**Hand-over note: self-driving floor scrubber, customer visit**

The customer is a small maker of cleaning machines who sells through dealers. Its dealers keep losing hospital, school and supermarket jobs because cleaning teams are short of people. It wants a battery robot that wets, scrubs and vacuums hard floors in one pass, by itself, and that staff can also push by hand, even with no power. Volume is 300 a year.

**Cleaning**
- Scrubbed path at least 440 mm; the water must be picked up in tight turns too.
- Brush load 20 kg for daily work, 30 kg for stubborn dirt.
- 50 litres of clean water, 45 litres of dirty water.
- 24 V; 5.5 hours on a charge, at a mean draw of 450 W at the usual setting.

**Getting about**
- 1 m/s, and a 12% ramp with both tanks full.
- Passes a 900 mm aisle and turns round within 1,500 mm.
- Parks in a bay 950 mm deep, under a shelf at 1,250 mm.
- At most 170 kg without water, for the dealers' tail lifts.
- Must stop at stairs and loading docks, and when it touches somebody.

**Fits the customer's existing docking station**
- Two charge contacts, one above the other, 28 mm apart, their middle 260 mm above the floor, 30 A.
- Water ports at the same height, 50 mm to each side of the middle: fill on the left, drain on the right, seen from behind.
- Below 210 mm the dock is open.
- Away from the dock, it is filled by a hose with a G1/2 coupling.

**Use and service**
- Wet floors, detergent, splashing: IPX4.
- People lean on the handle: 400 N downwards.
- Cleaning staff change brushes and battery without tools. Dealers do the rest with ordinary hand tools.

---

## What the floor and the ramp ask for

With 150 kg dry and 95 kg of water, the robot weighs 245 kg.

- **Ramp:** 2,403 N × 0.119, plus 2% rolling drag, is 334 N. On 200 mm wheels that is 16.7 N m each.
- **Wall:** at their peak of 40 N m the two wheels push with 2 × 40 / 0.1 = 800 N. The squeegee's mount must bear this if the robot backs into a wall.
- **Suction:** I take a bought 500 W turbine of 18 kPa. That pressure, not the water, sizes the dirty tank.
- **Energy:** 450 W for 5.5 h is 2,475 Wh. A 24 V, 104 Ah lithium iron phosphate pack holds 2,496 Wh.

## Brushes, tanks and squeegee: the choices

| Choice | Alternative | Why it loses |
|---|---|---|
| Two 244 mm discs turning against each other | One 440 mm disc | 196 mm longer: 858 becomes 1,054 mm in a 950 mm bay; its drag also turns the robot |
| Dirty tank standing in a well of the clean tank | Tanks side by side | 50 kg of water 140 mm off the middle moves a 200 kg robot's centre 35 mm sideways |
| The same | One tank with a flexible bag | 18 kPa on 0.1 m² of bag is 1,800 N |
| Squeegee on a swinging arm | Squeegee fixed to the frame | In a turn about a point 250 mm to the side, the inner bristles run 128 mm from that point; a fixed blade gets no closer than 208 mm |

With 25° of swing the blade reaches in to about 114 mm. The swing also saves it from posts: a struck guard roller draws in from 346 to 250 mm from the middle, inside the body's 285 mm.

## Wheels that steer

Two geared hub motors stand 480 mm apart and steer by their difference in speed; one caster carries the nose. Each is rated at 20 N m against the 16.7 needed. A hand lever frees each brake. The robot turns about the middle of its axle. Even the corner of a box drawn round its front lies only 604 mm away.

## A deck that stays level

Parallel links of 150 mm carry the deck. From 30 mm below level to 30 mm above, they lift it 60 mm and shift it only 3 mm fore and aft. The deck weighs about 20 kg: motors 10.8, plate and rim 5, brushes and hubs 2.5, the rest 2. So its own weight gives the daily load. The lower actuator pin runs in 16 mm slots. At their end the actuator's sprung rod adds the other 10 kg. Lifting takes about 200 N of the actuator's 750 N.

At 30 kg each brush needs roughly 147 N × 0.4 × 0.09 m = 5.3 N m; its motor is rated at 12.

## A squeegee that follows the floor

A gimbal hinges under the frame and carries the swing arm; the carrier rolls 3° each way on the arm. Gimbal to blades weighs about 9 kg, centred some 210 mm behind the hinge. The actuator, 110 mm behind it, needs 88 × 210 / 110 = 168 N of its 300 N at first, and about 200 N at the top, where its arm is down to 91 mm. Of its 26 mm stroke, the upper 18 mm turn the gimbal 10° and lift the middle of the blade 53 mm; a 12% ramp needs 34. Two springs of 4.5 N/mm centre the arm with 3 N m at full swing.

The front blade's slits admit water, and the rear blade, 674 mm wide, wipes. Between their steel walls the channel narrows from 32 mm at the suction tube to under 10 mm at the ends.

## A tank that the vacuum can't fold

A flat 8 mm polyethylene wall 374 mm wide would see 0.018 × 374² / 12 ÷ (8² / 6) = 20 MPa, close to yield. Three beads, 14 mm deep, stiffen it; I expect about 5 MPa, to be tested. The turbine hangs below the tank and draws through a pipe from its top, past a float valve.

## Materials and processes at 300 a year

| Pieces | Material | Process and what it asks |
|---|---|---|
| Tanks, handle | HDPE | Rotational moulding: even walls, large radii |
| Lid | HDPE | Routed from 20 mm sheet |
| Head, skirts, doors, hatch | ABS, 3 mm | Thermoforming, then routing |
| Frame, deck, links, gimbal | Steel S235 | Laser, bending, paint; mostly welded |
| Swing arm, carrier, walls, straps | Stainless 304 | Laser, bending or rolling |
| Pins, sleeves | Stainless 303 | Turning |
| Bushes, guard rollers | Acetal | Turning |
| Squeegee blades | Natural rubber | Cut flat from sheet |
| Float cage, lamp housing | ABS | Injection moulding: small tools, draft |
| Contact block | Glass-filled PA6 | Injection moulding |
| Charge contacts | Brass, nickel-plated | Turning |

A rotationally moulded tank may come out 1% larger or smaller. Its outer screws therefore stand in slots that point to the tank's middle. Inserts sit in blind pockets, so no screw pierces a tank.

## Power, sensing and stopping

Motors, battery, actuators, turbine, pumps, valves, sensors and computer are bought. The five main motors total 1,700 W, or 71 A, behind a 100 A fuse and a contactor. The stop button and the bumper strip act through a safety relay, without software.

The front drop sensors sit 272 mm up and look 35° down, so they see the floor 390 mm before the caster. Stopping from 1 m/s within 300 mm needs 1.7 m/s².

The electrics stand on a steel bulkhead ahead of the dirty tank, inside the well. The main cables run under the frame's top plate. Leads to the deck have 50 mm of slack. The suction hose lies in a bow, so that it can follow the swing.

## Building and servicing it

Weld and paint the frame, then fit the dock parts, caster, links, wheels and actuators. The deck and the squeegee mount come up from below as units. The dirty tank goes on with its turbine, then the bulkhead and electrics. The clean tank is lowered over both. Head, skirts and battery follow; the brushes and the squeegee come last.

The battery slides out at the front behind thumb screws. With the deck up, a 42 mm high brush pulls off its magnets and slides out under the splash skirt, 74 mm above the floor.

## Check against the brief

- **Scrubbed path 440 mm:** 494 mm over both brushes, but 6 mm lies between the bristle tips. It closes only if they splay: to be tested; if they don't, the motors must stand 6 mm closer.
- **Pick-up in turns:** geometry covers the case above; to be tested wet. Missed on the spot, where the bristles run 128 mm from the turning point and the blade gets no closer than 274 mm: the controller must scrub only in turns of 250 mm or wider, which still fit in 1,500 mm.
- **20 and 30 kg:** to be tested on a scale.
- **Clean water 50 litres:** met, with 55 at the overflow, or 53 in a tank moulded 1% small.
- **Dirty water 45 litres:** met; the float shuts at 46.8. A tank moulded 1% small holds 3% less: 46.8 × 0.97 = 45.4 litres. One 25 mm lower would hold 2.8 litres less, and shut at 44.
- **24 V, 5.5 h at 450 W:** 2,496 / 450 = 5.5 h on paper, with no reserve, so not shown for an ageing pack. Draw and usable capacity must be measured, and a larger pack chosen if they fall short. Full suction and 30 kg draw about 850 W and leave 3 h.
- **1 m/s:** met, at 95 rpm.
- **12% ramp:** met for torque; grip when wet to be tested.
- **900 mm aisle:** met; 692 mm wide, and 386 mm to one side at full swing.
- **Turn within 1,500 mm:** met, under 1,210 mm.
- **Bay 950 mm deep, 1,250 mm high:** height met, 1,125 mm. The depth is 858 mm (about 930 with the squeegee lifted and at full swing), but the rear strip takes most of what is left: to be checked once it is drawn.
- **170 kg dry:** met, 150 kg.
- **Stairs and contact:** stairs and the nose to be tested, the nose after a change: its strip gives 25 mm, but a stop from 0.3 m/s, the speed near obstacles, takes at least 60 × (0.3 / 0.4)² = 34 mm. The controller must slow to 0.15 m/s there, for 60 × 0.15 / 0.4 = 23 mm. Contact missed at the rear, which has no strip. A second, behind the squeegee, must act on the safety relay too; its shape and its lead, on a squeegee that swings, are to be worked out. The bay leaves it under 20 mm, and a stop from 0.4 m/s takes 60, so the controller holds the robot to 0.05 m/s in reverse: it stops in at most 60 × 0.05 / 0.4 = 8 mm. A touch off the middle may swing the squeegee before the strip trips: to be tested.
- **Dock and G1/2:** met: contacts at 246 and 274 mm, with 10 mm² leads and a 40 A fuse for the 30 A; ports at 260 mm, fill 50 mm to the left, drain 50 mm to the right; G1/2 in the fill cup. Of the 210 mm left open, the lifted squeegee stays below about 205 mm, even when it hangs askew.
- **IPX4:** to be tested, as is how the plastics bear the customer's detergents.
- **400 N on the handle:** tipping moment 400 × 0.28 = 112 N m, against an estimated 190 from the dry weight on level ground; strength to be tested. Missed nose up on the 12% ramp, where it tips: 400 × (0.28 + 0.12 × 0.97) = 159 N m against 190 − 53 = 137, even with the weight only 0.3 m up. Rollers behind the axle must catch it; their place is to be worked out.
- **Pushing without power:** the brake levers free the wheels, but brushes and squeegee stay down if the power fails while scrubbing; the force needed is to be tested. Missed on the ramp: freed there, a full robot pulls 286 − 48 = 238 N downhill. The brakes must close when a grip on the handle is let go; how it works them without power is to be worked out.
- **Brushes and battery without tools:** met. The battery weighs 24 kg, too much to carry, so a trolley with wheel brakes goes with each robot; its flat top stands 180 mm high, level with the battery tray, and the battery slides across.
- **Dealer service with hand tools:** met. Ordinary screws hold the other covers and the blades. Worn bushes would need a press; instead, the dealers' spares include a draw screw, turned with a spanner. The bushes in the pivot hubs, which have no free end to push on, are slit with a saw blade first.

Other weak spots: with the squeegee straight, its rollers keep the bristles 99 mm from a wall. At full swing and roll the carrier clears the tyre by an estimated 8 mm. Lifted, the squeegee may rest some 8° off centre. The cross member that carries it may yield at its silencer hole if the robot backs into a wall at peak torque: the stress there is to be worked out before release, then tested, and a plate welded round the hole if it is too high.

Next, as the model below lacks the rollers against tipping, the grip for the brakes and the rear strip:

1. Work these three out and draw them, and work out the stress at the silencer hole; release waits for all four.
2. Order the trolley and the dealers' screw; release needn't wait.

design.py (build123d, millimetres) builds the pieces and their assembly, and ends with product, the parts list, where each made piece names the folder of its shop programs. Its other words: bodies: what moves as one, the first standing still; joins: how the copies of a body hold; joints: a tree, each at 0 in the pose drawn; stops: copies that meet at the end of a range; loops: pins that close a linkage; rolls: how it runs on the floor; springs: their two ends; cables: drawn only; order: each copy with the way it comes from, and how far; show: about six seconds of the product at work; along: threaded on before the wire is fixed; carries: the load of its use; yearly: how many are made in a year; spec: the ratings, loads, sizes and flows of such a product; drives: what moves each axis; tools: tool points with their payload. Part 1 of 5:

FILE: design.py
import functools
import math

from build123d import *

# x to the robot's right, y forward, z up. Tanks and covers have the robot's own origin.

# ---- Plan of the body: eight tangent arcs
REAR, FRONT, HALF, WIDEST_Y, SEAM_Y = -375, 385, 285, 5, -50
REAR_R, REAR_CORNER, SIDE_R, FRONT_CORNER, FRONT_R = 560, 200, 2800, 140, 800
# Side lines: (inset from the plan, height, radius)
TANK_LINE = [(12, 360), (-2, 585, 1500), (8, 730, 600), (50, 880)]
HEAD_LINE = [(38, 700), (56.3, 1047, 28), (100, 1047)]
SKIRT_LINE = [(4, 30), (4, 296, 30), (22, 326, 16), (22, 410)]
BUMPER_LINE = [(-18, 58), (-24, 74, 10), (-3, 98, 30), (2, 120)]

# ---- Clean tank: 50 litres at the level sensor's full mark, 55 at the overflow
FLOOR_Z, LEDGE_Z, SHOULDER_Z = 380, 735, 850
SHOULDER = [(-500, 300), (-500, SHOULDER_Z, 0), (-190, SHOULDER_Z, 45), (-40, LEDGE_Z, 45), (500, LEDGE_Z, 0), (500, 300)]
TANK_WALL, TANK_EDGE = 6, 10
WELL, WELL_Y, WELL_R = (410, 480), 55, 70
LAMP_W, LAMP_Z, LAMP_BACK, LAMP_FLARE, LAMP_WALL = 262, 773, -290, 10, 2.5
RING = [(44, 838), (128, 838, 12), (120, 788, 12), (28, 788)]
RING_W, LIGHT_FLANGE, LAMP_BOARD, LAMP_BOARD_Z = 9, 1.2, (232, 44), 813
INSIDE_R, LEAD_NOTCH = 1.3, 12  # the inside corners of lamp housing and float cage, half a wall, and the depth of the notch for the lamps' lead
HOSE_X, HOSE_Y, HOSE_D, HOSE_Z, HOSE_KNEE, HOSE_LEAN, HOSE_OUT = 286, -70, 28, 290, 700, 50, 9
CUP_D, CUP_DEPTH, G_HALF = 60, 24, 20.955  # fill thread G1/2
BUSH_HOLE, STUB_D, SEAL_FLANGE = 26, 20, 2  # sealing bushes
OVERFLOW_AT, OVERFLOW_Z, OVERFLOW_PIPE = (-100, -258), 300, (32, 2, 435)  # vents the tank, and lets 15 L/min run off under the robot
NECK_D, NECK_BORE, NECK_DEPTH = 83, 70, 22  # for filling from a can and for rinsing, on the left
INSERT_D, MELT = {4: 7, 5: 8, 6: 9}, 0.1  # the inserts' blind pockets; an insert is twice as long as its thread is wide
TANK_SCATTER, WASHER_T = 0.01, 1.6  # a tank comes out of its mould up to 1% larger or smaller; its screws stand in slots, on washers
BARB, FILL_BARB, DRAIN_BARB, DOSING_BARB = 8, 13, 20, 4  # the bores of the hoses

# ---- Dirty tank: 46.8 litres when the float shuts, 45.4 if it is moulded 1% small
DIRTY, DIRTY_Y, DIRTY_Z, DIRTY_R = (390, 334), -12, (545, 1041), 60
DIRTY_WALL, DIRTY_EDGE = 8, 14
BEAD_PITCH, BEAD_W, BEAD_DEPTH = 124, 64, 14  # three beads round the tank keep the wall at 5 MPa under the turbine's 18 kPa
MOUTH, MOUTH_R, TURBINE_GASKET = (280, 186), 30, (100, 47, 10)
AIR_AT, AIR_PIPE = (55, 45), (50, 3, 471)
INLET_AT, INLET_PIPE = (-80, -35), (32, 2, 500)
SPIGOTS, SPIGOT = [(132, -128), (36, -140), (-30, -140)], (25, 2.5, 48)
SENDER_AT, SENDER_L, PIPE_Z = (-60, 55), 450, DIRTY_Z[0] - 40
CUFF_GRIP, CUFF_NOSE, EXHAUST = 24, 14, (50, -94, -48, 32)  # the turbine's outlet: x, y, z, diameter
FLOAT_PITCH, FLOAT_D, FLOAT_SEAT, FLOAT_STOP_Z, STOP_PIN, STOP_PIN_SEAT = 62, 44, 34, -112, (4, 55), 3.9
HOOD_W, HOOD_H, HOOD_WALL, CAGE_L = 60, 31, 3, 120
BASKET_R, BASKET_DEPTH, BASKET_WALL, DEFLECTOR = 52, 70, 2.5, (75, 3, 65)

# ---- Head, lid and handle
COVER_WALL, ROOF_Z = 3, 1047
RIM_GAP, RIM_SEAL = 6, (15, 8)  # the foam under the head's rim takes up the clean tank's scatter in height
CONSOLE_SLOPE, CONSOLE_AT, CONSOLE_W, CONSOLE_PLATE = 40, (0, -296.7, 1002), 146, (122, 60, 1.5)
SWITCHES = [(0, 22), (45, 16), (-45, 16)]  # place and size of the panel holes, 22 to IEC 60947-5-1
ROOF_OPENING, ROOF_OPENING_R = (318, 224), 48
ROOF_SLOT, ROOF_WASHER = (10, 6), (15, 1)  # the dirty tank's inserts may lie 2 off along their row; a wide washer covers each slot
GASKET, GASKET_R, GASKET_T = [size + 2 for size in ROOF_OPENING], ROOF_OPENING_R + 1, 12  # it seals the roof too
LID, LID_R, LID_EDGE, LID_Y, LID_Z, LID_H = (410, 300), 70, 12, 14, 1050, 20
HINGE_X, HINGE_Y, HINGE_Z, HINGE_PITCH, LID_OPEN, LID_POCKET = 110, 172, 1053, 24, 75, 12
HANDLE_PLAN = (-422, 420, 215)
HANDLE_T, HANDLE_WALL, HANDLE_EDGE, HANDLE_Y, HANDLE_BOLTS = 32, 4, 14, -140, (882, 858)
HANDLE_TIP = (-62, 798)  # a third bolt takes the moment of a hand that leans on it
BRACKET_T = 3
HANDLE_SIDE = [(-520, 916), (-520, 978, 0), (-200, 964, 110), (-24, 804, 24), (-64, 760, 24), (-222, 903, 60), (-519, 916)]
VISOR_T, VISOR_END = 1.5, 172  # its front end
VISOR = [(-228, 992, 5), (-228, 974, 5), (-164, 958, 20), (-62, 880, 8), (360, 880), (360, 992)]
LIDAR_Y, LIDAR_MOUNT_H, ANTENNA_AT, SCREEN_Y = 250, 26, (-95, 245), -190
CAMERA, CAMERA_WINDOW, CAMERA_PITCH, CAMERA_BRACKET_T = (90, 25, 25), (93, 28), 45, 3
CAMERA_TAPE = (8, 2)  # width and thickness of the foam between a camera and its window
CAMERA_TILT, FRONT_WINDOW, PANE, PANE_Z = 35, (104, 48), (124, 68, 1.5), 954  # the front camera sees the floor from 0.4 m before the bumper
SERVICE, SERVICE_OPENING, SERVICE_Z, SERVICE_GAP, SERVICE_SEAL = (306, 166), (260, 120), 830, 1.5, (8, 2)  # the way to plugs and fuses
FAN, FAN_GRILLE, FAN_PITCH = (92, 45), (120, 10), 106
RIVET_NUT_D, RIVET_NUT_SINK = {4: 6, 6: 9}, 1
TURN_LAMP, TURN_BOARD, TURN_SCREW_X = (186, 50, 16), (166, 30), 76

# ---- Skirts
SKIRT_Z, SKIRT_SCREW_Z, SEAM = (55, 376), 354, 2
DOOR_Y, DOOR_W, DOOR_PITCH = 76, 250, 170
ARCH = [(-500, 224), (-205, 224, 40), (-104, 30, 0), (-500, 30)]
NOTCH_W, NOTCH_Z, HOSE_NOTCH = 144, 304, (-90, 266, 350)
HATCH_W, HATCH_Z, LIDAR_SLOT = 340, 175, (190, 28, 143)
DROP_WINDOW, DROP_WINDOW_Z = (36, 40), 242

# ---- Frame
PLATE_T, SIDE_T, SIDE_X, PLATE_INSET, TAB_W = 5, 5, 200, 36, 20
CROSS_T, DOCK_T, NOSE_T = 4, 4, 6
EDGE_BREAK = 0.3  # on long pieces of sheet that a hand meets when it changes blades and brushes
PLATE_Z = FLOOR_Z - PLATE_T
# The top plate's openings: for hoses and exhaust, for the cable risers, and for the turbine's lead and cooling air
OPENINGS = [[(x, y, r) for x, y in corners] for r, corners in ((15, [(-150, -170), (150, -170), (150, -36), (72, -36), (72, -92), (-20, -92), (-20, -40), (-150, -40)]),
                                                               (20, [(-140, 207), (140, 207), (140, 283), (-140, 283)]), (20, [(24, 0), (140, 0), (140, 90), (24, 90)]))]
TRIM_T, TRIM_LIP, BUFFER = 1.5, 4, (20, 6)
SIDE = [(-265, PLATE_Z), (-265, 225, 20), (-185, 120, 30), (-165, 55, 15), (-62, 55, 15), (-30, 140, 20), (252, 140, 8), (262, 96), (295, 96), (295, PLATE_Z)]
CROSS_Y, CROSS_W, CROSS_Z = -151, 54, 233
TRAY_Y, TRAY_Z, NOSE_Y, NOSE_Z = (68, 333), 175, 262, 96
BATTERY, RAIL, RAIL_PITCH, RETAINER_X = (315, 255, 160), (20, 220, 10), 170, 100
RETAINER_T, RETAINER_FOOT, RETAINER_HOLE, GRIP_Z, GRIP_ROOM = 3, 30, 19, 40, 0.8  # the retainers stand before the battery's two hand grips
PLUG, PLUG_Z = (60, 28, 30), 70  # in the middle of the battery's front, straight behind the hatch
DOCK_Y, DOCK_W, DOCK_Z, DOCK_PORT_Z, PORT_X, PORT_L = -335, 168, 222, 260, 50, 44
BLOCK, BLOCK_BOSS, CONTACT, CONTACT_STUD, NUT_H, CABLE_LUG_T = (60, 64, 18), (13, 10), (22, 4), (6, 40), 5.2, 1.5
SILENCER_AT, SILENCER_STUB = (86, CROSS_Y), 44
# The front drop sensors see the floor 390 before the caster; from 1 m/s the robot stops in 300 on a wet floor.
# The rear ones see it 130 behind the wheels; it reverses at 0.05 m/s, and stops in 8.
DROP_SPOTS, DROP_OUT, DROP_T = ((285, 272, 35), (-242, 236, 90)), 23, 3  # y, z and degrees below forward
STAND_T, STAND_X, STAND_Y, STAND_SLOT = 3, 165, (-100, 145), 5  # the slots set the dirty tank's top level with the tower's, 5 up or down
STAND_LUG_H = 23  # round each slot, stand and lug are free of powder, so that the screws clamp steel on steel; they are waxed once set
TOWER_T, TOWER_W, TOWER_Y = 4, 340, 160
BOARD, BOARD_HOLES, BOARD_Z, BOARD_T, STANDOFF_H = (160, 100), (75, 45), 735, 1.6, 12
PUMP_LEAD_Z, STUD_Z, FUSE_Z, FILTER_FLANGE = 410, 615, 805, 6
RELAY, RELAY_AT = (45, 100, 60), (125, 760)
BOTTLE, BOTTLE_Y, BOTTLE_Z, CRADLE_T = (150, 160, 44), 120, 165, 2

# ---- Running gear
WHEEL_D, WHEEL_W, TRACK, AXLE_Y, WHEEL_PCD = 200, 50, 480, -112, 64
LEVER_L, LEVER_REST, LEVER_THROW, PEG_R, PEG_D = 125, 120, 25, 62, 6  # each motor's lever that frees its brake
CASTER_Y, CASTER, CASTER_BOLTS = 308, (75, 26, 25, 60, 86), (36, 23)  # wheel, width, trail, race, height of the race

# ---- Brush deck and its parallel links
BRUSH_D, BRUSH_X, BRUSH_Y, BRUSH_TOP = 244, 125, 104, 42
BRUSH_WEAR = 14  # of the bristles; the splash skirt meets the floor when the brushes are due for a change
DECK_Z, DECK_T, DECK_R, RIM_R, RIM_T, RIM_Z, SPLASH_T, SPLASH_Z = 58, 4, 131, 125, 4, 30, 3, BRUSH_WEAR
MOTOR_OFFSET, MOTOR_TURN, MOTOR_PCD = 90, 15, 80
HUB_D, HUB_PILOT, HUB_H, HUB_FLANGE, SHAFT_D, DRIVE_R = 116, 58, 20, 8, 16, 44
KEY_W, KEYWAY, MAGNET, DRIVE_PIN_SEAT = 5, SHAFT_D / 2 + 2.3, (15, 4), 7.96
LINK, LIFT, LINK_Y, LINK_Z, YOKE_DROP = 150, 60, -103, (170, 240), 32
PIN_FLOAT = 16  # the lower pin of each actuator runs in the slots of two lugs, so that deck and squeegee ride on the floor by their own weight
ROD_GIVE = 5  # of the deck actuator's sprung rod, with 30 kg on the brushes
DECK_REACH = PIN_FLOAT + ROD_GIVE + BRUSH_WEAR  # stroke left below the floor: half the slot to float, or all of it and the sprung rod to load the brushes, new or worn
LINK_TILT = math.degrees(math.asin(LIFT / 2 / LINK))
EAR_Y = LINK_Y + math.sqrt(LINK ** 2 - (LIFT / 2) ** 2)
PIN_D, PIN_PLAY, BUSH_D, BUSH_FLANGE, END_PLAY, PRESS = 10, 0.2, 14, 5, 0.2, 0.08  # half of the pins' play goes when the bushes are pressed in
SIDE_PLAY = 0.6  # between welded and coated plates
YOKE_X = SIDE_X - SIDE_PLAY - BUSH_FLANGE
EAR_X = YOKE_X - SIDE_T - BUSH_FLANGE - SIDE_PLAY
LUG_H, FORK_W, DECK_LUG_Y, SQUEEGEE_LUG_Y = 16, 21, 34, -210

# ---- Squeegee mount
GIMBAL_Y, GIMBAL_Z, GIMBAL_X, GIMBAL_WEB, SQUEEGEE_STROKE = -100, 100, 45, 126, 18
SQUEEGEE_REACH = PIN_FLOAT / 2  # stroke left below the floor: the blade floats 20 up and 20 down
SWING_Y, SWING, ARM_Z, ARM_T, ARM_BEND, ARM_NOSE, ARM_TAIL = -150, 25, 88, 6, 15, 47, 91
ARM_EARS = (24, 32)
ROLL_Z, ROLL, ROLL_STOP_X, STOP_HEAD = 112, 3, 30, 13
PIVOT_D, PIVOT_BUSH, PIVOT_HUB, PIVOT_FLANGE = 16, 20, (30, 40), 3  # each hub is packed with waterproof grease between its bushes
PIVOT_L = PIVOT_HUB[1] + 2 * (PIVOT_FLANGE + END_PLAY)
SWING_FOOT, SWING_WASHER = (40, 5), (24, 2)
GIMBAL_POST, ARM_POST, POST_GROOVE, POST_ROOT, POST_HEAD = (31, 15), (34, -62), 17, 6, 11
SPRING_D, SPRING_WIRE, SPRING_COILS, SPRING_FREE = 19, 2.5, 17, 68  # lengths inside the hooks: 67 N at rest, 123 N at full swing
HOOK_ROOM = SPRING_WIRE + 0.5  # the width of each post's groove

# ---- Squeegee, about the middle of its rear wall
SQUEEGEE_Y, CARRIER_Z, CARRIER_T, WALL_Z, WALL_T = -390, 56, 6, 20, 4
REAR_ARC, FRONT_ARC, CHAMBER = 680, 932, 32
FRONT_CENTRE = WALL_T + CHAMBER + FRONT_ARC
REAR_BLADE, FRONT_BLADE, STRAP_T, STRAP_SCREW_Z = 4, 3, 2, 37
REAR_SCREWS, FRONT_SCREWS = (-23.5, -13, -4, 4, 13, 23.5), (-16, -9.5, -3, 3, 9.5, 16)
TUBE, TUBE_LEAN, TUBE_Y = (32, 2, 60), 25, 20
SPACER_H, SPACER_END, SPACER_PLAY, SPACER_CHAMFER, SPACER_HOLES = 40, 270, 1.5, 2, [(50, 21), (162, 37)]  # the chamfers clear the walls' welds
WAVE_WASHER = (10, 0.5)  # keeps each spacer's screw tight as the plastic settles
KNOB_AT, TRAIL_AT, ROLLER_AT = (150, 33), (210, -28), (302, 79)
ROLLER_D, ROLLER_H, SLEEVE_D, TRAIL = 88, 26, 12, (36, 14, 14, 26, 44)


def cos(degrees):
    return math.cos(math.radians(degrees))


def sin(degrees):
    return math.sin(math.radians(degrees))


@functools.cache
def plan_arcs(rear=REAR, rear_r=REAR_R, rear_corner=REAR_CORNER):
    """The plan's tangent arcs: centre, radius, first and last angle."""
    side, back, nose = Vector(HALF - SIDE_R, WIDEST_Y), Vector(0, rear + rear_r), Vector(0, FRONT - FRONT_R)

    def corner(centre, r0, r1, way):
        d, u = (side - centre).length, (side - centre).normalized()
        along = (r0 ** 2 - r1 ** 2 + d * d) / (2 * d)
        return max((centre + u * along + Vector(-u.Y, u.X) * k * math.sqrt(r0 ** 2 - along ** 2) for k in (1, -1)), key=lambda p: way * p.Y)

    b, f = corner(back, rear_r - rear_corner, SIDE_R - rear_corner, -1), corner(nose, FRONT_R - FRONT_CORNER, SIDE_R - FRONT_CORNER, 1)
    t = [math.degrees(math.atan2(q.Y - p.Y, q.X - p.X)) for p, q in ((back, b), (side, b), (side, f), (nose, f))]
    right = [(b, rear_corner, t[0], t[1]), (side, SIDE_R, t[1], t[2]), (f, FRONT_CORNER, t[2], t[3])]
    left = [(Vector(-c.X, c.Y), r, 180 - q, 180 - p) for c, r, p, q in right[::-1]]
    return [(back, rear_r, -180 - t[0], t[0]), *right, (nose, FRONT_R, t[3], 180 - t[3]), *left]


def plan(inset, z=0.0, *shape):
    return Wire([Edge.make_circle(r - inset, Plane((c.X, c.Y, z)), a, b) for c, r, a, b in plan_arcs(*shape)])


def shifted(line, by):
    """A line of (u, v, radius) moved to its right, with concentric corners."""
    p = [Vector(*row[:2]) for row in line]
    ways = [(b - a).normalized() for a, b in zip(p, p[1:])]
    rights, out = [Vector(v.Y, -v.X) for v in ways], []
    for k, q in enumerate(p):
        a, b = rights[max(k - 1, 0)], rights[min(k, len(ways) - 1)]
        q = q + (a + b) * (by / (1 + a.dot(b)))
        out.append((q.X, q.Y, line[k][2] + by * math.copysign(1, ways[k - 1].cross(ways[k]).Z) if 0 < k < len(ways) and line[k][2] else 0))
    return out


def rounded(line):
    """The straights and arcs of a line of (u, v, radius)."""
    p = [Vector(*row[:2]) for row in line]
    edges, at = [], p[0]
    for k in range(1, len(p) - 1):
        u, v = (p[k] - p[k - 1]).normalized(), (p[k + 1] - p[k]).normalized()
        run = max(line[k][2], 0) * math.tan(math.radians(u.get_angle(v)) / 2)
        edges.append(Edge.make_line(at, p[k] - u * run))
        at = p[k] + v * run
        if run:
            edges.append(Edge.make_tangent_arc(p[k] - u * run, u, at))
    return edges + [Edge.make_line(at, p[-1])]


def closed(line):
    edges = rounded(line)
    return Face(Wire(edges + [Edge.make_line(edges[-1] @ 1, edges[0] @ 0)]))


@functools.cache
def _hull(line, wall, shape):
    side, faces, rims = rounded(shifted(line, wall)), [], ([], [])
    for c, r, a, b in plan_arcs(*shape):
        out = Vector(cos(a), sin(a))
        at = Plane(c + out * r, -out, (-out).cross(Vector(0, 0, 1))).location
        faces += [Face.revolve(e.moved(at), b - a, Axis(c, (0, 0, 1))) for e in side]
        for rim_, p in zip(rims, (side[0] @ 0, side[-1] @ 1)):
            rim_.append(Edge.make_circle(r - p.X, Plane((c.X, c.Y, p.Y)), a, b))
    return Solid(Shell(faces + [Face(Wire(r)) for r in rims])).fix()


def hull(line, wall=0.0, shape=()):
    """A side line swept round the plan; with wall, the room inside."""
    return _hull(tuple(line), wall, shape)


def across(line, wall=0.0, reach=400):
    """A side profile (y, z, radius) drawn right across the robot."""
    return Solid.extrude(Plane.YZ.offset(-reach) * closed(shifted(line, wall)), (2 * reach, 0, 0))


def on_wall(line, x, y, z, wall=0.0):
    """The plane that touches a hull nearest to x, y, at height z: its z points out, its y up."""
    seen = lambda c: math.degrees(math.atan2(y - c.Y, x - c.X))
    c, r, a, b = min((arc for arc in plan_arcs() if (seen(arc[0]) - arc[2]) % 360 <= arc[3] - arc[2]), key=lambda arc: abs((Vector(x, y) - arc[0]).length - arc[1]))
    turn = seen(c)
    edge = next(e for e in rounded(line) if (e @ 0).Y <= z <= (e @ 1).Y)
    u = min((k / 200 for k in range(201)), key=lambda k: abs((edge @ k).Y - z))
    p, way, out = edge @ u, edge % u, Vector(cos(turn), sin(turn))
    inset = p.X + (z - p.Y) * way.X / way.Y
    return Plane(c + out * (r - inset) + Vector(0, 0, z), Vector(-out.Y, out.X), out * way.Y + Vector(0, 0, way.X)).offset(-wall)


def rim(faces):
    """The edges round a patch of faces."""
    edges = [e for f in faces for e in f.edges()]
    return [e for e in edges if sum(e.is_same(k) for k in edges) == 1]


def between(x, y, z):
    return Solid.make_box(x[1] - x[0], y[1] - y[0], z[1] - z[0], Plane((x[0], y[0], z[0])))


def rod(at, d, start, end):
    """A cylinder along the z of a plane."""
    return Solid.make_cylinder(d / 2, end - start, at.offset(start))


def post(at, d, start, end, draft=0.5):
    """A moulded post or pin along the z of a plane, d across at its start and narrower toward its end."""
    foot = spot(at, z=start, over=end < start)
    return Solid.make_cone(d / 2, d / 2 - abs(end - start) * math.tan(math.radians(draft)), abs(end - start), foot)


def facing(way, x, y, z):
    """A plane at a point, with its z along "+x", "-y" and so on."""
    normal = {"x": Vector(1, 0, 0), "y": Vector(0, 1, 0), "z": Vector(0, 0, 1)}[way[1]] * (1 if way[0] == "+" else -1)
    return Plane((x, y, z), (0, 1, 0) if way[1] == "x" else (1, 0, 0), normal)


def spot(at, x=0.0, y=0.0, z=0.0, over=False):
    """A plane moved in its own axes, and turned over if asked."""
    return Plane(at.from_local_coords((x, y, z)), at.x_dir, at.z_dir * (-1 if over else 1))


def bores(planes, d, start=-20, end=5):
    return [rod(at, d, start, end) for at in planes]


def strip(line, t):
    """The section of bent sheet that lies to the right of a line of (u, v, radius)."""
    a, b = rounded(line), rounded(shifted(line, t))
    return Face(Wire(a + b + [Edge.make_line(a[0] @ 0, b[0] @ 0), Edge.make_line(a[-1] @ 1, b[-1] @ 1)]))


def deburred(blank, t):
    """A piece of sheet with its cut edges chamfered, but for those of its round holes."""
    with BuildPart() as piece:
        add(blank)
        broad = [f for f in faces() if 2 * f.area > t * sum(e.length for e in f.edges())]
        chamfer([e for e in rim(broad) if not e.is_closed], EDGE_BREAK)
    return piece.part


def outline(*corners):
    """A flat face through corners (u, v) or (u, v, radius)."""
    rows = [(*c, 0)[:3] for c in corners]
    mid = ((rows[0][0] + rows[-1][0]) / 2, (rows[0][1] + rows[-1][1]) / 2, 0)
    face = Face(Wire(rounded([mid, *rows, mid]))).clean()
    return face if face.normal_at().Z > 0 else -face


def both(*half):
    """Corners on the right, and their mirror images on the left."""
    return [*half, *((-c[0], *c[1:]) for c in half[::-1])]


def trough(width, floor, flare, radius, grow=0.0):
    """The section of a recess whose sides open by flare degrees."""
    top = width / 2 + 120 * math.tan(math.radians(flare))
    return outline(*shifted([(-top, floor + 120), (-width / 2, floor, radius), (width / 2, floor, radius), (top, floor + 120)], grow))


def pair(x, *rest):
    return [(x, *rest), (-x, *rest)]


def four(x, y):
    return [(x, y), (-x, y), (-x, -y), (x, -y)]


def ring(r, angles):
    return [(r * cos(a), r * sin(a)) for a in angles]


# ================= Places =================
CONSOLE = Plane(CONSOLE_AT, (1, 0, 0), (0, -sin(CONSOLE_SLOPE), cos(CONSOLE_SLOPE)))
PANEL = spot(CONSOLE, y=10)
SWITCH_AT = [spot(PANEL, x, 0, CONSOLE_PLATE[2]) for x, d in SWITCHES]
CAMERA_AT = [on_wall(HEAD_LINE, *p) for p in ((0, REAR, 876), *pair(HALF, 130, 814))]
FRONT_CAMERA_AT = Plane((0, 322, 962), (-1, 0, 0), (0, cos(CAMERA_TILT), -sin(CAMERA_TILT)))
HANGER_AT, HANGER_HOLES = facing("+z", 0, LIDAR_Y, ROOF_Z - COVER_WALL - TOWER_T), pair(20, 25)
SERVICE_NUTS = [on_wall(HEAD_LINE, x, FRONT - 55, SERVICE_Z + z) for x, z in four(110, 74) + pair(144, 0)]
FAN_AT = on_wall(HEAD_LINE, 0, FRONT, SERVICE_Z).offset(SERVICE_GAP + COVER_WALL)
FAN_HOLES = [(0, y) for y, in pair(FAN_PITCH / 2)]
TURN_AT = [on_wall(HEAD_LINE, *p) for p in pair(HALF, 115, 768)]
CUP_AT = on_wall(TANK_LINE, 270, -222, 656).offset(0.5)
NECK_AT = on_wall(TANK_LINE, -251, -215, 780).offset(-2)
CLIP_AT = facing("+x", on_wall(TANK_LINE, HALF, HOSE_Y + 44, 585).origin.X + 0.1, HOSE_Y + 44, 585)
HANDLE_AT = [[on_wall(HEAD_LINE, x, HANDLE_Y, z) for z in HANDLE_BOLTS] for x in (HALF - 47, 47 - HALF)]
HANDLE_TIPS = [on_wall(HEAD_LINE, x, *HANDLE_TIP) for x in (HALF - 47, 47 - HALF)]
BRACKET_AT = [Plane((a.origin.X, a.origin.Y, 0), (a.z_dir.X, a.z_dir.Y, 0), (0, 0, 1)) for a, b in HANDLE_AT]
BRACKET_HOLES = (-78, -114)
ROOF_SCREWS = [spot(at, x, 0, ROOF_Z) for at in BRACKET_AT for x in BRACKET_HOLES]
HINGE_AT = [facing("+z", x, HINGE_Y, HINGE_Z) for x in (HINGE_X, -HINGE_X)]
HINGE_SCREWS = [spot(at, x, 17, ROOF_Z + 3 - HINGE_Z) for at in HINGE_AT for x, in pair(HINGE_PITCH / 2)]
LID_HOLES = [(at.origin.X + x, HINGE_Y - 25) for at in HINGE_AT for x, in pair(HINGE_PITCH / 2)]
MOUNT_HOLES, LIDAR_HOLES = ring(46, (30, 150, 270)), ring(24, (90, 210, 330))
SCREEN_HOLES = pair(60, -15)
DOOR_AT = [on_wall(SKIRT_LINE, x, DOOR_Y, 200) for x in (HALF, -HALF)]
DOOR_SCREWS = [on_wall(SKIRT_LINE, *tuple(spot(at, x).origin)[:2], SKIRT_SCREW_Z) for at in DOOR_AT for x, in pair(DOOR_PITCH / 2)]
REAR_SKIRT_SCREWS = [on_wall(SKIRT_LINE, x, y, SKIRT_SCREW_Z) for x, y in pair(60, -350) + pair(260, -125)]
FRONT_SKIRT_SCREWS = [on_wall(SKIRT_LINE, x, y, SKIRT_SCREW_Z) for x, y in pair(250, 228)]
NOSE_SCREWS = [on_wall(SKIRT_LINE, x, y, 130) for x, y in pair(130, 370)]
HATCH_SCREWS = [on_wall(SKIRT_LINE, x, y, SKIRT_SCREW_Z) for x, y in pair(110, 355)]
TAB_SCREWS = REAR_SKIRT_SCREWS + DOOR_SCREWS + FRONT_SKIRT_SCREWS + HATCH_SCREWS
SONAR_AT = [on_wall(SKIRT_LINE, x, y, 350) for x, y in pair(150, -332)]
DROP_BRACKET_AT = [Plane((s * (SIDE_X + SIDE_T), y, z), (0, s * sin(tilt), s * cos(tilt)), (s, 0, 0)) for y, z, tilt in DROP_SPOTS for s in (1, -1)]
DROP_AT, DROP_HOLES = [Plane(at.offset(DROP_OUT).origin, at.x_dir, -at.y_dir) for at in DROP_BRACKET_AT], pair(14, 20)
BUMPER_LEAD = on_wall(SKIRT_LINE, 0, FRONT, 80)
SCANNER_Y, SCANNER_HOLES = 337, pair(16, 14)

TANK_BOLTS, CORNER_BOLTS = pair(237, 110) + pair(115, -290), pair(145, 115) + pair(135, -72)
FLOOR_BOLT = (0, DIRTY_Y)  # holds the dirty tank's floor down against the vacuum, and with it the air pipe in the turbine's gasket
DIRTY_BOLTS = CORNER_BOLTS + [FLOOR_BOLT]
OUTLET_AT, FILL_AT, CLEAN_SENSOR, FILTER_AT = (-145, -240), (-42, -235), (60, -262), (140, -228)
STAND_BOLTS, TOWER_BOLTS = (115, -70), pair(140, TOWER_Y + 22) + [(0, TOWER_Y + 22)]
STAND_LUG_AT = [facing("+x", x, y, FLOOR_Z) for x in (STAND_X - STAND_T - SIDE_T, STAND_T - STAND_X) for y in STAND_BOLTS]
STAND_SCREWS = [facing(way, x, y, FLOOR_Z + STAND_LUG_H) for way, x in (("+x", STAND_X), ("-x", -STAND_X)) for y in STAND_BOLTS]
TURBINE_FEET, TURBINE_STUD = ring(85, (30, 150, 270)), (5, 20)  # it hangs from studs pressed into the tank's stand
TURBINE_AT = facing("+z", *AIR_AT, DIRTY_Z[0] - STAND_T)
TANK_PORTS = [facing("-z", *p, FLOOR_Z) for p in (OUTLET_AT, FILL_AT, CLEAN_SENSOR)]
LAMP_TABS, LAMP_BOSSES = pair(90, LAMP_BACK + 28), [-75, 75]
LAMP_TAB_HOLE, LAMP_TAB_TOP = 6.5, SHOULDER_Z + 2.95  # the clean tank's inserts may lie 1.2 off in any direction; a thick washer spans each hole
SIDE_AT = [facing("+x", SIDE_X, 0, 0), facing("+x", -SIDE_X - SIDE_T, 0, 0)]


def outside(side, y, z):
    """On the outer face of the right (1) or left (-1) side plate, y up."""
    return Plane((side * (SIDE_X + SIDE_T), y, z), (0, side, 0), (side, 0, 0))


def on_tower(x, z):
    return Plane((x, TOWER_Y + TOWER_T, z), (-1, 0, 0), (0, 1, 0))


# Bought units on feet: where each stands, and its screw holes
FOOT_T = 3
UNITS = {
    "Wheel driver": ([on_tower(-82, 490)], four(68, 42)),
    "Cleaning driver": ([on_tower(82, 490)], four(68, 42)),
    "Contactor": ([on_tower(-105, STUD_Z)], pair(36, 0)),
    "Fuse holder": ([on_tower(-105, FUSE_Z)], pair(42, 0)),
    "Busbar": ([on_tower(115, STUD_Z)], pair(42, 0)),
    "Charge diode": ([on_tower(5, STUD_Z)], pair(42, 0)),
    "Safety relay": ([on_tower(*RELAY_AT)], four(29, 44)),
    "Computer": ([on_tower(0, 890)], four(98, 50)),
    "Feed pump": ([facing("+z", -108, 75, FLOOR_Z)], four(36, 30)),
    "Recycling pump": ([facing("+z", -18, 75, FLOOR_Z)], pair(26, 0)),
    "Dosing pump": ([outside(s, -5, 245) for s in (1, -1)], pair(28, 0)),
    "Feed valve": ([facing("+z", 0, 160, DECK_Z + DECK_T)], pair(26, 0)),
}


def feet(*units):
    return [spot(at, x, y, FOOT_T) for name in units for at in UNITS[name][0] for x, y in UNITS[name][1]]


TOWER_UNITS = ("Wheel driver", "Cleaning driver", "Contactor", "Fuse holder", "Busbar", "Charge diode", "Safety relay", "Computer")
BOARD_AT = on_tower(0, BOARD_Z).offset(STANDOFF_H - TOWER_T)
# The control board's keyed sockets, in the board's own x and y
OUTPUTS = ("right dosing pump", "drain valve", "feed valve", "recycling pump", "feed pump", "fill valve", "left dosing pump", "contactor", "right turn lamp", "left turn lamp", "tail lamp")
SENSORS = ("right sonar", "right drop sensor", "clean level", "dirty level", "left drop sensor", "left sonar", "right rear drop sensor", "left rear drop sensor")
SOCKETS = {**{name: (-60 + 12 * k, -42) for k, name in enumerate(OUTPUTS)}, **{name: (-60 + 13 * k, 42) for k, name in enumerate(SENSORS)},
           "safety relay": (44, 42), "key switch": (57, 42), "fan": (-24, 26), "precharge": (23, -12),
           "supply": (-70, -22), "computer": (-70, 4), "driver bus": (-70, 24), "battery bus": (70, 24), "deck actuator": (68, 2), "squeegee actuator": (70, -18)}
CRADLE_AT, CRADLE_HOLES = [outside(s, BOTTLE_Y, BOTTLE_Z) for s in (1, -1)], pair(40, -14)
WHEEL_AT, WHEEL_HOLES = [outside(s, AXLE_Y, WHEEL_D / 2) for s in (1, -1)], ring(WHEEL_PCD / 2, range(45, 360, 90))
BRUSH_AT = [Plane((s * BRUSH_X, BRUSH_Y, 0), (cos(MOTOR_TURN), -s * sin(MOTOR_TURN), 0), (0, 0, 1)) for s in (1, -1)]
LEVER_AT = [at.location * Rot(0, 0, turn) for at, turn in zip(WHEEL_AT, (LEVER_REST, 180 - LEVER_REST))]
MOTOR_HOLES, DRIVE_PINS, MAGNETS = ring(MOTOR_PCD / 2, range(45, 360, 90)), ring(DRIVE_R, (30, 150, 270)), ring(DRIVE_R, (90, 210, 330))
NOZZLES = pair(BRUSH_X, 76)
SPLASH_SCREWS = [facing(way, x, y, (RIM_Z + DECK_Z) / 2 - 3).offset(RIM_R + RIM_T + SPLASH_T) for way, places in (("+y", pair(90, 0)), ("-y", pair(40, 0) + pair(110, 0)), ("+x", [(BRUSH_X, 0)]), ("-x", [(-BRUSH_X, 0)])) for x, y in places]
YOKE_AT = [Plane((0, LINK_Y, z), (1, 0, 0), (0, sin(LINK_TILT), cos(LINK_TILT))) for z in LINK_Z]
YOKE_PINS = [facing(w, x, LINK_Y, z) for z in LINK_Z for w, x in (("+x", SIDE_X + SIDE_T), ("-x", -SIDE_X - SIDE_T))]
EAR_PINS = [facing(w, x, EAR_Y, z - LIFT / 2) for z in LINK_Z for w, x in (("-x", EAR_X - SIDE_T), ("+x", SIDE_T - EAR_X))]
HANGER_X = GIMBAL_X + SIDE_T + BUSH_FLANGE + SIDE_PLAY
GIMBAL_PINS = [facing(w, x, GIMBAL_Y, GIMBAL_Z) for w, x in (("+x", HANGER_X + SIDE_T), ("-x", -HANGER_X - SIDE_T))]
LINK_GRIP, FORK_GRIP = 2 * SIDE_T + BUSH_FLANGE + 2 * SIDE_PLAY, FORK_W + END_PLAY
TOP_PIN_Z, DECK_PIN_Z, GIMBAL_PIN_Z = PLATE_Z - LUG_H, DECK_Z + DECK_T + LUG_H + PIN_FLOAT, GIMBAL_WEB + SIDE_T + LUG_H + PIN_FLOAT
LUG_AT = [Plane((-SIDE_T / 2, y, PLATE_Z), (0, -1, 0), (1, 0, 0)) for y in (DECK_LUG_Y, SQUEEGEE_LUG_Y)]
SLOTTED_LUG_AT = [facing("+x", x, y, z) for y, z in ((DECK_LUG_Y, DECK_Z + DECK_T), (SQUEEGEE_LUG_Y, GIMBAL_WEB + SIDE_T)) for x in (FORK_W / 2 - SIDE_T, -FORK_W / 2)]
FORK_PINS = [facing("+x", FORK_W / 2, y, z) for y, z in ((DECK_LUG_Y, TOP_PIN_Z), (SQUEEGEE_LUG_Y, TOP_PIN_Z), (DECK_LUG_Y, DECK_PIN_Z), (SQUEEGEE_LUG_Y, GIMBAL_PIN_Z))]
PIVOT_AT = [facing("-z", 0, SWING_Y, GIMBAL_WEB - SWING_FOOT[1]), facing("-y", 0, SWING_Y - ARM_TAIL, ROLL_Z)]
BRACKET_Y = SWING_Y - ARM_TAIL - END_PLAY - PIVOT_FLANGE - 1 - ARM_T / 2 - SQUEEGEE_Y
ROLL_STOPS = [spot(PIVOT_AT[1], x) for x, in pair(ROLL_STOP_X)]
POST_AT = [facing("-z", x, SWING_Y + y, GIMBAL_WEB) for x, y in pair(*GIMBAL_POST)] + [facing("+z", x, SWING_Y + y, ARM_Z + ARM_T) for x, y in pair(*ARM_POST)]
SPRING_ENDS = [(a - (b - a).normalized() * POST_ROOT / 2, b + (b - a).normalized() * POST_ROOT / 2) for a, b in ((p.offset(POST_GROOVE).origin, q.offset(POST_GROOVE).origin) for p, q in zip(POST_AT, POST_AT[2:]))]
SQUEEGEE_AT, CARRIER_TOP = facing("+z", 0, SQUEEGEE_Y, 0), CARRIER_Z + CARRIER_T
TUBE_AT = Plane((0, SQUEEGEE_Y + TUBE_Y, CARRIER_TOP), (1, 0, 0), (0, sin(TUBE_LEAN), cos(TUBE_LEAN)))
SPACER_AT = [Plane((0, SQUEEGEE_Y, CARRIER_Z - SPACER_H / 2), (s, 0, 0), (0, 0, s)) for s in (1, -1)]  # the left one is the right one turned over
SPACER_SCREWS = [spot(SQUEEGEE_AT, x, y, CARRIER_Z - SPACER_H, True) for at in SPACER_HOLES for x, y in pair(*at)]
REAR_HOLES = [Plane((r * sin(a), REAR_ARC - r * cos(a), STRAP_SCREW_Z), z_dir=(sin(a), -cos(a), 0)) for r in [REAR_ARC + REAR_BLADE + STRAP_T] for a in REAR_SCREWS]
FRONT_HOLES = [Plane((r * sin(a), FRONT_CENTRE - r * cos(a), STRAP_SCREW_Z), z_dir=(-sin(a), cos(a), 0)) for r in [FRONT_ARC - WALL_T - FRONT_BLADE - STRAP_T] for a in FRONT_SCREWS]
TRAIL_PLACES, ROLLER_PLACES, KNOB_PLACES = ([spot(SQUEEGEE_AT, x, y) for x, y in pair(*at)] for at in (TRAIL_AT, ROLLER_AT, KNOB_AT))
BATTERY_Y = TRAY_Y[1] - BATTERY[1] / 2
RAIL_AT = [facing("+z", x, y, TRAY_Z + PLATE_T) for x, y in pair((BATTERY[0] + 1 + RAIL[0]) / 2, BATTERY_Y - 8)]
RETAINER_AT = [facing("+z", x, TRAY_Y[1], TRAY_Z + PLATE_T) for x, in pair(RETAINER_X)]
BLOCK_AT, BLOCK_HOLES, CONTACT_Y = facing("-y", 0, DOCK_Y, DOCK_PORT_Z), pair(19, 0), (14, -14)
CONTACT_AT = [spot(BLOCK_AT, 0, y, BLOCK[2] - 2) for y in CONTACT_Y]
STUD_AT = [spot(BLOCK_AT, 0, y, -BLOCK_BOSS[1], True) for y in CONTACT_Y]
FILL_VALVE_AT, DRAIN_VALVE_AT = (facing("-y", x, DOCK_Y + DOCK_T, DOCK_PORT_Z) for x in (-PORT_X, PORT_X))
DRAIN_AT, DRAIN_STUB = outside(1, HOSE_Y, HOSE_Z), 40
EXHAUST_AT = facing("-y", *(TURBINE_AT.origin + Vector(EXHAUST[:3])))
LAMP_BOARD_AT = facing("-y", 0, LAMP_BACK - 24, LAMP_BOARD_Z)
AIR_Z = DIRTY_Z[0] - 9
CAGE_AT = facing("+z", *AIR_AT, AIR_Z + AIR_PIPE[2])
CAGE_SCREW, CAGE_GRIP, STOP_PIN_AT = facing("+x", 0, 0, -9), AIR_PIPE[0] / 2 + 2.9, facing("+x", 0, -FLOAT_PITCH, FLOAT_STOP_Z)  # middles, and half of the screw's grip
FLOAT_AT = spot(CAGE_AT, 0, -FLOAT_PITCH, FLOAT_STOP_Z + (STOP_PIN[0] + FLOAT_D) / 2)
FLOAT_RISE = -FLOAT_STOP_Z - (STOP_PIN[0] + FLOAT_D) / 2 - math.sqrt(FLOAT_D ** 2 - FLOAT_SEAT ** 2) / 2


def shift(planes, by):
    return [Plane(at.origin + Vector(by), at.x_dir, at.z_dir) for at in planes]


# Small parts by their use: (piece, places). Each goes in against the z of its place.
FITTINGS = {
    "rear skirt": ("Button screw M5x10", REAR_SKIRT_SCREWS),
    "front skirt": ("Button screw M5x10", FRONT_SKIRT_SCREWS + NOSE_SCREWS),
    "rear strap": ("Button screw M4x10", shift(REAR_HOLES, SQUEEGEE_AT.origin)),
    "front strap": ("Button screw M4x10", shift(FRONT_HOLES, SQUEEGEE_AT.origin)),
    "spacer washers": ("Wave washer M5", SPACER_SCREWS),
    "spacers": ("Button screw M5x45", [at.offset(WAVE_WASHER[1]) for at in SPACER_SCREWS]),
    "hose clip": ("Button screw M5x10", [CLIP_AT.offset(2)]),
    "stand washers": ("Washer M6", STAND_SCREWS),
    "stand": ("Cap screw M6x12", [at.offset(WASHER_T) for at in STAND_SCREWS]),
    "tower": ("Button screw M5x10", [facing("+z", x, y, FLOOR_Z + TOWER_T) for x, y in TOWER_BOLTS]),
    "filter": ("Button screw M4x10", [facing("-z", FILTER_AT[0], FILTER_AT[1] + y, PLATE_Z - FILTER_FLANGE) for y in (42, -42)]),
    "cradles": ("Button screw M5x8", [spot(at, x, y, CRADLE_T) for at in CRADLE_AT for x, y in CRADLE_HOLES]),
    "turbine": ("Lock nut M5", [spot(TURBINE_AT, x, y, -9.5, True) for x, y in TURBINE_FEET]),
    "roof washers": ("Roof washer", ROOF_SCREWS),
    "roof": ("Low screw M5x16", [at.offset(ROOF_WASHER[1]) for at in ROOF_SCREWS]),
    "rails": ("Button screw M5x16", [spot(at, 0, y, RAIL[2]) for at in RAIL_AT for y in (RAIL_PITCH / 2, -RAIL_PITCH / 2)]),
    "doors": ("Thumb screw M5x10", [at.offset(0.1) for at in DOOR_SCREWS]),
    "hatch": ("Thumb screw M5x10", HATCH_SCREWS),
    "retainers": ("Thumb screw M5x10", [spot(at, 0, RETAINER_HOLE, RETAINER_T) for at in RETAINER_AT]),
    "tower units": ("Button screw M4x8", feet(*TOWER_UNITS)),
    "pumps": ("Button screw M4x8", feet("Feed pump", "Recycling pump", "Dosing pump")),
    "feed valve": ("Button screw M4x8", feet("Feed valve")),
    "drop brackets": ("Button screw M4x8", [spot(at, x, y, DROP_T) for at in DROP_BRACKET_AT for x, y in DROP_HOLES]),
    "camera hanger": ("Button screw M4x6", [spot(HANGER_AT, x, y, -CAMERA_BRACKET_T, True) for x, y in HANGER_HOLES]),
    "fan": ("Button screw M4x10", [spot(FAN_AT, x, y, -COVER_WALL, True) for x, y in FAN_HOLES]),
    "service cover": ("Button screw M4x12", [at.offset(SERVICE_GAP + COVER_WALL + 0.15) for at in SERVICE_NUTS]),
    "splash skirt": ("Button screw M4x8", [at.offset(1) for at in shift(SPLASH_SCREWS, (0, BRUSH_Y, 0))]),
    "splash washers": ("Wide washer", shift(SPLASH_SCREWS, (0, BRUSH_Y, 0))),
    "hinges": ("Button screw M4x10", HINGE_SCREWS),
    "screen": ("Button screw M4x10", [facing("-z", x, SCREEN_Y + y, ROOF_Z - COVER_WALL) for x, y in SCREEN_HOLES]),
    "scanner": ("Button screw M4x10", [facing("-z", x, SCANNER_Y + y, NOSE_Z) for x, y in SCANNER_HOLES]),
    "lamp washers": ("Thick washer", [facing("+z", x, y, LAMP_TAB_TOP) for x, y in LAMP_TABS]),
    "lamp housing": ("Button screw M4x10", [facing("+z", x, y, LAMP_TAB_TOP + WASHER_T) for x, y in LAMP_TABS]),
    "lidar mount": ("Cap screw M4x12", [facing("+z", x, LIDAR_Y + y, ROOF_Z + 5) for x, y in MOUNT_HOLES]),
    "lidar": ("Cap screw M4x12", [facing("-z", x, LIDAR_Y + y, ROOF_Z + LIDAR_MOUNT_H - 6) for x, y in LIDAR_HOLES]),
    "contact nuts": ("Brass nut M6", STUD_AT),
    "cable lugs": ("Cable lug", [at.offset(NUT_H) for at in STUD_AT]),
    "lug nuts": ("Brass nut M6", [at.offset(NUT_H + CABLE_LUG_T) for at in STUD_AT]),
    "lid": ("Countersunk screw M4x10", [facing("-z", x, y, LID_Z - 2.8) for x, y in LID_HOLES]),
    "cameras": ("Button screw M3x8", [spot(at, x, 0, 0.5 - CAMERA[2] - CAMERA_BRACKET_T, True) for at in (*CAMERA_AT, FRONT_CAMERA_AT) for x, in pair(CAMERA_PITCH / 2)]),
    "camera brackets": ("Button screw M3x8", [spot(at, x, 32) for at in CAMERA_AT for x, in pair(9)]),
    "control board": ("Button screw M3x8", [spot(BOARD_AT, x, y, BOARD_T) for x, y in four(*BOARD_HOLES)]),
    "tail board": ("Tapping screw 2.9x8", [spot(LAMP_BOARD_AT, x, 0, 0, True) for x in LAMP_BOSSES]),
    "float cage": ("Cap screw M4x65", shift([CAGE_SCREW.offset(CAGE_GRIP)], CAGE_AT.origin)),
    "float stop": ("Stop pin", shift([STOP_PIN_AT.offset(-STOP_PIN[1] / 2)], CAGE_AT.origin)),
    "cage nut": ("Lock nut M4", shift([spot(CAGE_SCREW, z=-CAGE_GRIP, over=True)], CAGE_AT.origin)),
    "turn boards": ("Tapping screw 2.9x8", [spot(at, x, 0, 4, True) for at in TURN_AT for x, in pair(TURN_SCREW_X)]),
    "contact block": ("Tapping screw 4.2x13", [spot(BLOCK_AT, x, y, -DOCK_T, True) for x, y in BLOCK_HOLES]),
    "caster": ("Button screw M6x10", [facing("-z", x, CASTER_Y + y, NOSE_Z - 3) for x, y in four(*CASTER_BOLTS)]),
    "clean tank washers": ("Washer M6", [facing("-z", x, y, PLATE_Z) for x, y in TANK_BOLTS]),
    "clean tank": ("Cap screw M6x16", [facing("-z", x, y, PLATE_Z - WASHER_T) for x, y in TANK_BOLTS]),
    "dirty tank washers": ("Washer M6", [facing("-z", x, y, DIRTY_Z[0] - STAND_T) for x, y in DIRTY_BOLTS]),
    "dirty tank": ("Cap screw M6x16", [facing("-z", x, y, DIRTY_Z[0] - STAND_T - WASHER_T) for x, y in DIRTY_BOLTS]),
    "brush motors": ("Cap screw M6x12", [spot(at, x, y, DECK_Z, True) for at in BRUSH_AT for x, y in MOTOR_HOLES]),
    "brush hubs": ("Cap screw M6x12", [spot(at, z=BRUSH_TOP + HUB_FLANGE - HUB_H - 2, over=True) for at in BRUSH_AT]),
    "handle": ("Cap screw M6x16", [spot(at, z=-2 * COVER_WALL - 0.1, over=True) for side in HANDLE_AT for at in side]),
    "handle tips": ("Cap screw M6x16", [spot(at, z=-COVER_WALL - 2.05, over=True) for at in HANDLE_TIPS]),
    "handle washers": ("Handle washer", [spot(at, z=-COVER_WALL - 0.05, over=True) for at in HANDLE_TIPS]),
    "roll stops": ("Cap screw M8x16", ROLL_STOPS),
    "roll stop nuts": ("Lock nut M8", [spot(at, z=-ARM_T, over=True) for at in ROLL_STOPS]),
    "rollers": ("Hexagon bolt M6x35", [at.offset(CARRIER_TOP + ROLLER_H + 3) for at in ROLLER_PLACES]),
    "wheels": ("Cap screw M8x16", [spot(at, x, y, -SIDE_T, True) for at in WHEEL_AT for x, y in WHEEL_HOLES]),
    "swing washer": ("Swing washer", [PIVOT_AT[0].offset(PIVOT_L)]),
    "swing pin": ("Cap screw M8x70", [PIVOT_AT[0].offset(PIVOT_L + SWING_WASHER[1])]),
    "roll pin": ("Cap screw M8x70", [PIVOT_AT[1].offset(PIVOT_L + 4)]),
    "swing nut": ("Lock nut M8", [spot(PIVOT_AT[0], z=-SWING_FOOT[1] - SIDE_T, over=True)]),
    "roll nut": ("Lock nut M8", [spot(PIVOT_AT[1], z=-ARM_T, over=True)]),
    "gimbal posts": ("Lock nut M6", [spot(at, z=-SIDE_T, over=True) for at in POST_AT[:2]]),
    "arm posts": ("Lock nut M6", [spot(at, z=-ARM_T, over=True) for at in POST_AT[2:]]),
    "hub washers": ("Hub washer", [spot(at, z=BRUSH_TOP + HUB_FLANGE - HUB_H, over=True) for at in BRUSH_AT]),
    "drive pins": ("Drive pin", [spot(at, x, y, BRUSH_TOP + HUB_FLANGE, True) for at in BRUSH_AT for x, y in DRIVE_PINS]),
    "magnets": ("Magnet", [spot(at, x, y, BRUSH_TOP + 4, True) for at in BRUSH_AT for x, y in MAGNETS]),
    "standoffs": ("Standoff", [spot(BOARD_AT, x, y, -STANDOFF_H) for x, y in four(*BOARD_HOLES)]),
    "buffers": ("Battery buffer", [facing("+y", x, TRAY_Y[0] + PLATE_T, TRAY_Z + 22) for x, in pair(RETAINER_X)]),
    "grommets": ("Grommet", [on_tower(UNITS[pump][0][0].origin.X, PUMP_LEAD_Z) for pump in ("Feed pump", "Recycling pump")]),
    "lidar grommet": ("Grommet", [facing("-z", 0, LIDAR_Y, ROOF_Z - COVER_WALL - TOWER_T)]),
    "yoke pins": ("Link pin", YOKE_PINS),
    "ear pins": ("Link pin", EAR_PINS),
    "gimbal pins": ("Link pin", GIMBAL_PINS),
    "top fork pins": ("Fork pin", FORK_PINS[:2]),
    "deck fork pin": ("Fork pin", FORK_PINS[2:3]),
    "gimbal fork pin": ("Fork pin", FORK_PINS[3:]),

    "lower bushes": ("Link bush", [at.offset(-SIDE_T - SIDE_PLAY - BUSH_FLANGE) for at in YOKE_PINS[:2] + EAR_PINS[:2]]),
    "upper bushes": ("Link bush", [at.offset(-SIDE_T - SIDE_PLAY - BUSH_FLANGE) for at in YOKE_PINS[2:] + EAR_PINS[2:]]),
    "gimbal bushes": ("Link bush", [at.offset(-SIDE_T - SIDE_PLAY - BUSH_FLANGE) for at in GIMBAL_PINS]),
    "swing bushes": ("Pivot bush", [spot(PIVOT_AT[0], z=(PIVOT_L + s * PIVOT_HUB[1]) / 2, over=s < 0) for s in (1, -1)]),
    "roll bushes": ("Pivot bush", [spot(PIVOT_AT[1], z=(PIVOT_L + s * PIVOT_HUB[1]) / 2, over=s < 0) for s in (1, -1)]),
    "clean tank inserts": ("Insert M6", [facing("-z", x, y, FLOOR_Z) for x, y in TANK_BOLTS]),
    "dirty tank inserts": ("Insert M6", [facing("-z", x, y, DIRTY_Z[0]) for x, y in DIRTY_BOLTS]),
    "handle nuts": ("Rivet nut M6", [spot(at, over=True) for side in (*HANDLE_AT, HANDLE_TIPS) for at in side]),
    "service nuts": ("Rivet nut M4", SERVICE_NUTS),
    "turbine studs": ("Turbine stud", [spot(TURBINE_AT, x, y, STAND_T, True) for x, y in TURBINE_FEET]),
    "clean tank seals": ("Sealing bush", TANK_PORTS),
    "roof inserts": ("Insert M5", [at.offset(DIRTY_Z[1] - ROOF_Z) for at in ROOF_SCREWS]),
    "clip insert": ("Insert M5", [CLIP_AT]),
    "lamp inserts": ("Insert M4", [facing("+z", x, y, SHOULDER_Z) for x, y in LAMP_TABS]),
    "lid inserts": ("Insert M4", [facing("-z", x, y, LID_Z) for x, y in LID_HOLES]),
    "stop nut": ("Ring nut M22", [spot(SWITCH_AT[0], z=-CONSOLE_PLATE[2] - COVER_WALL, over=True)]),
    "fill valve nut": ("Ring nut M22", [FILL_VALVE_AT.offset(DOCK_T)]),
    "switch nuts": ("Ring nut M16", [spot(at, z=-CONSOLE_PLATE[2] - COVER_WALL, over=True) for at in SWITCH_AT[1:]]),
    "antenna nut": ("Ring nut M16", [facing("-z", *ANTENNA_AT, ROOF_Z - COVER_WALL)]),
    "sender nut": ("Ring nut M16", [facing("-z", *SENDER_AT, DIRTY_Z[0])]),
    "silencer nut": ("Ring nut M32", [facing("+z", *SILENCER_AT, CROSS_Z + CROSS_T)]),
    "sonar nuts": ("Ring nut M18", [spot(at, z=-COVER_WALL - 0.45, over=True) for at in SONAR_AT]),
    "drop nuts": ("Ring nut M18", [spot(at, z=-DROP_T, over=True) for at in DROP_AT]),
    "drain valve nut": ("Ring nut M27", [DRAIN_VALVE_AT.offset(DOCK_T)]),
    "drain nut": ("Ring nut M27", [spot(DRAIN_AT, z=-SIDE_T, over=True)]),
}
for use, grip in (("yoke pins", LINK_GRIP), ("ear pins", LINK_GRIP), ("gimbal pins", LINK_GRIP), ("top fork pins", FORK_GRIP), ("deck fork pin", FORK_GRIP), ("gimbal fork pin", FORK_GRIP)):
    FITTINGS[use + " clips"] = ("E-clip", [spot(at, z=-grip, over=True) for at in FITTINGS[use][1]])


def places(*uses):
    return [at for use in uses for at in FITTINGS[use][1]]


def flat(planes, y=0):
    return [(at.origin.X, at.origin.Y - y) for at in planes]


def pockets(*uses, wall=0):
    """The blind pockets that round-ended pins of the mould leave for inserts; with wall, the bosses that close them inside the tank."""
    solids = []
    for use in uses:
        d = int(FITTINGS[use][0][-1])
        r = INSERT_D[d] / 2 + (wall and wall + 0.5)  # the hot pin gathers a little more melt
        foot = [(r, -wall - 1.2), (r + 2, 0.8 - wall), (r + 2, 1)] if wall else [(r, 1)]
        solids += copies(turned((0, -2 * d - r), (r, -2 * d - r, r - 0.5), *foot, (0, 1)), places(use))
    return solids


# ================= Outer bodies =================
@functools.cache
def tank_hull(wall=0):
    side = Wire(rounded(shifted(TANK_LINE, wall)))
    return Solid.make_loft([plan(p.X, p.Y) for p in (side @ (k / 13) for k in range(14))])


def lamp_pocket(wall=0):
    with BuildPart() as pocket:
        with BuildSketch(Plane.XZ.offset(-LAMP_BACK - wall)):
            add(trough(LAMP_W, LAMP_Z, LAMP_FLARE, 16, wall))
        extrude(amount=90)
        fillet(faces().sort_by(Axis.Y)[-1].edges(), 3 + wall)
    return pocket.part
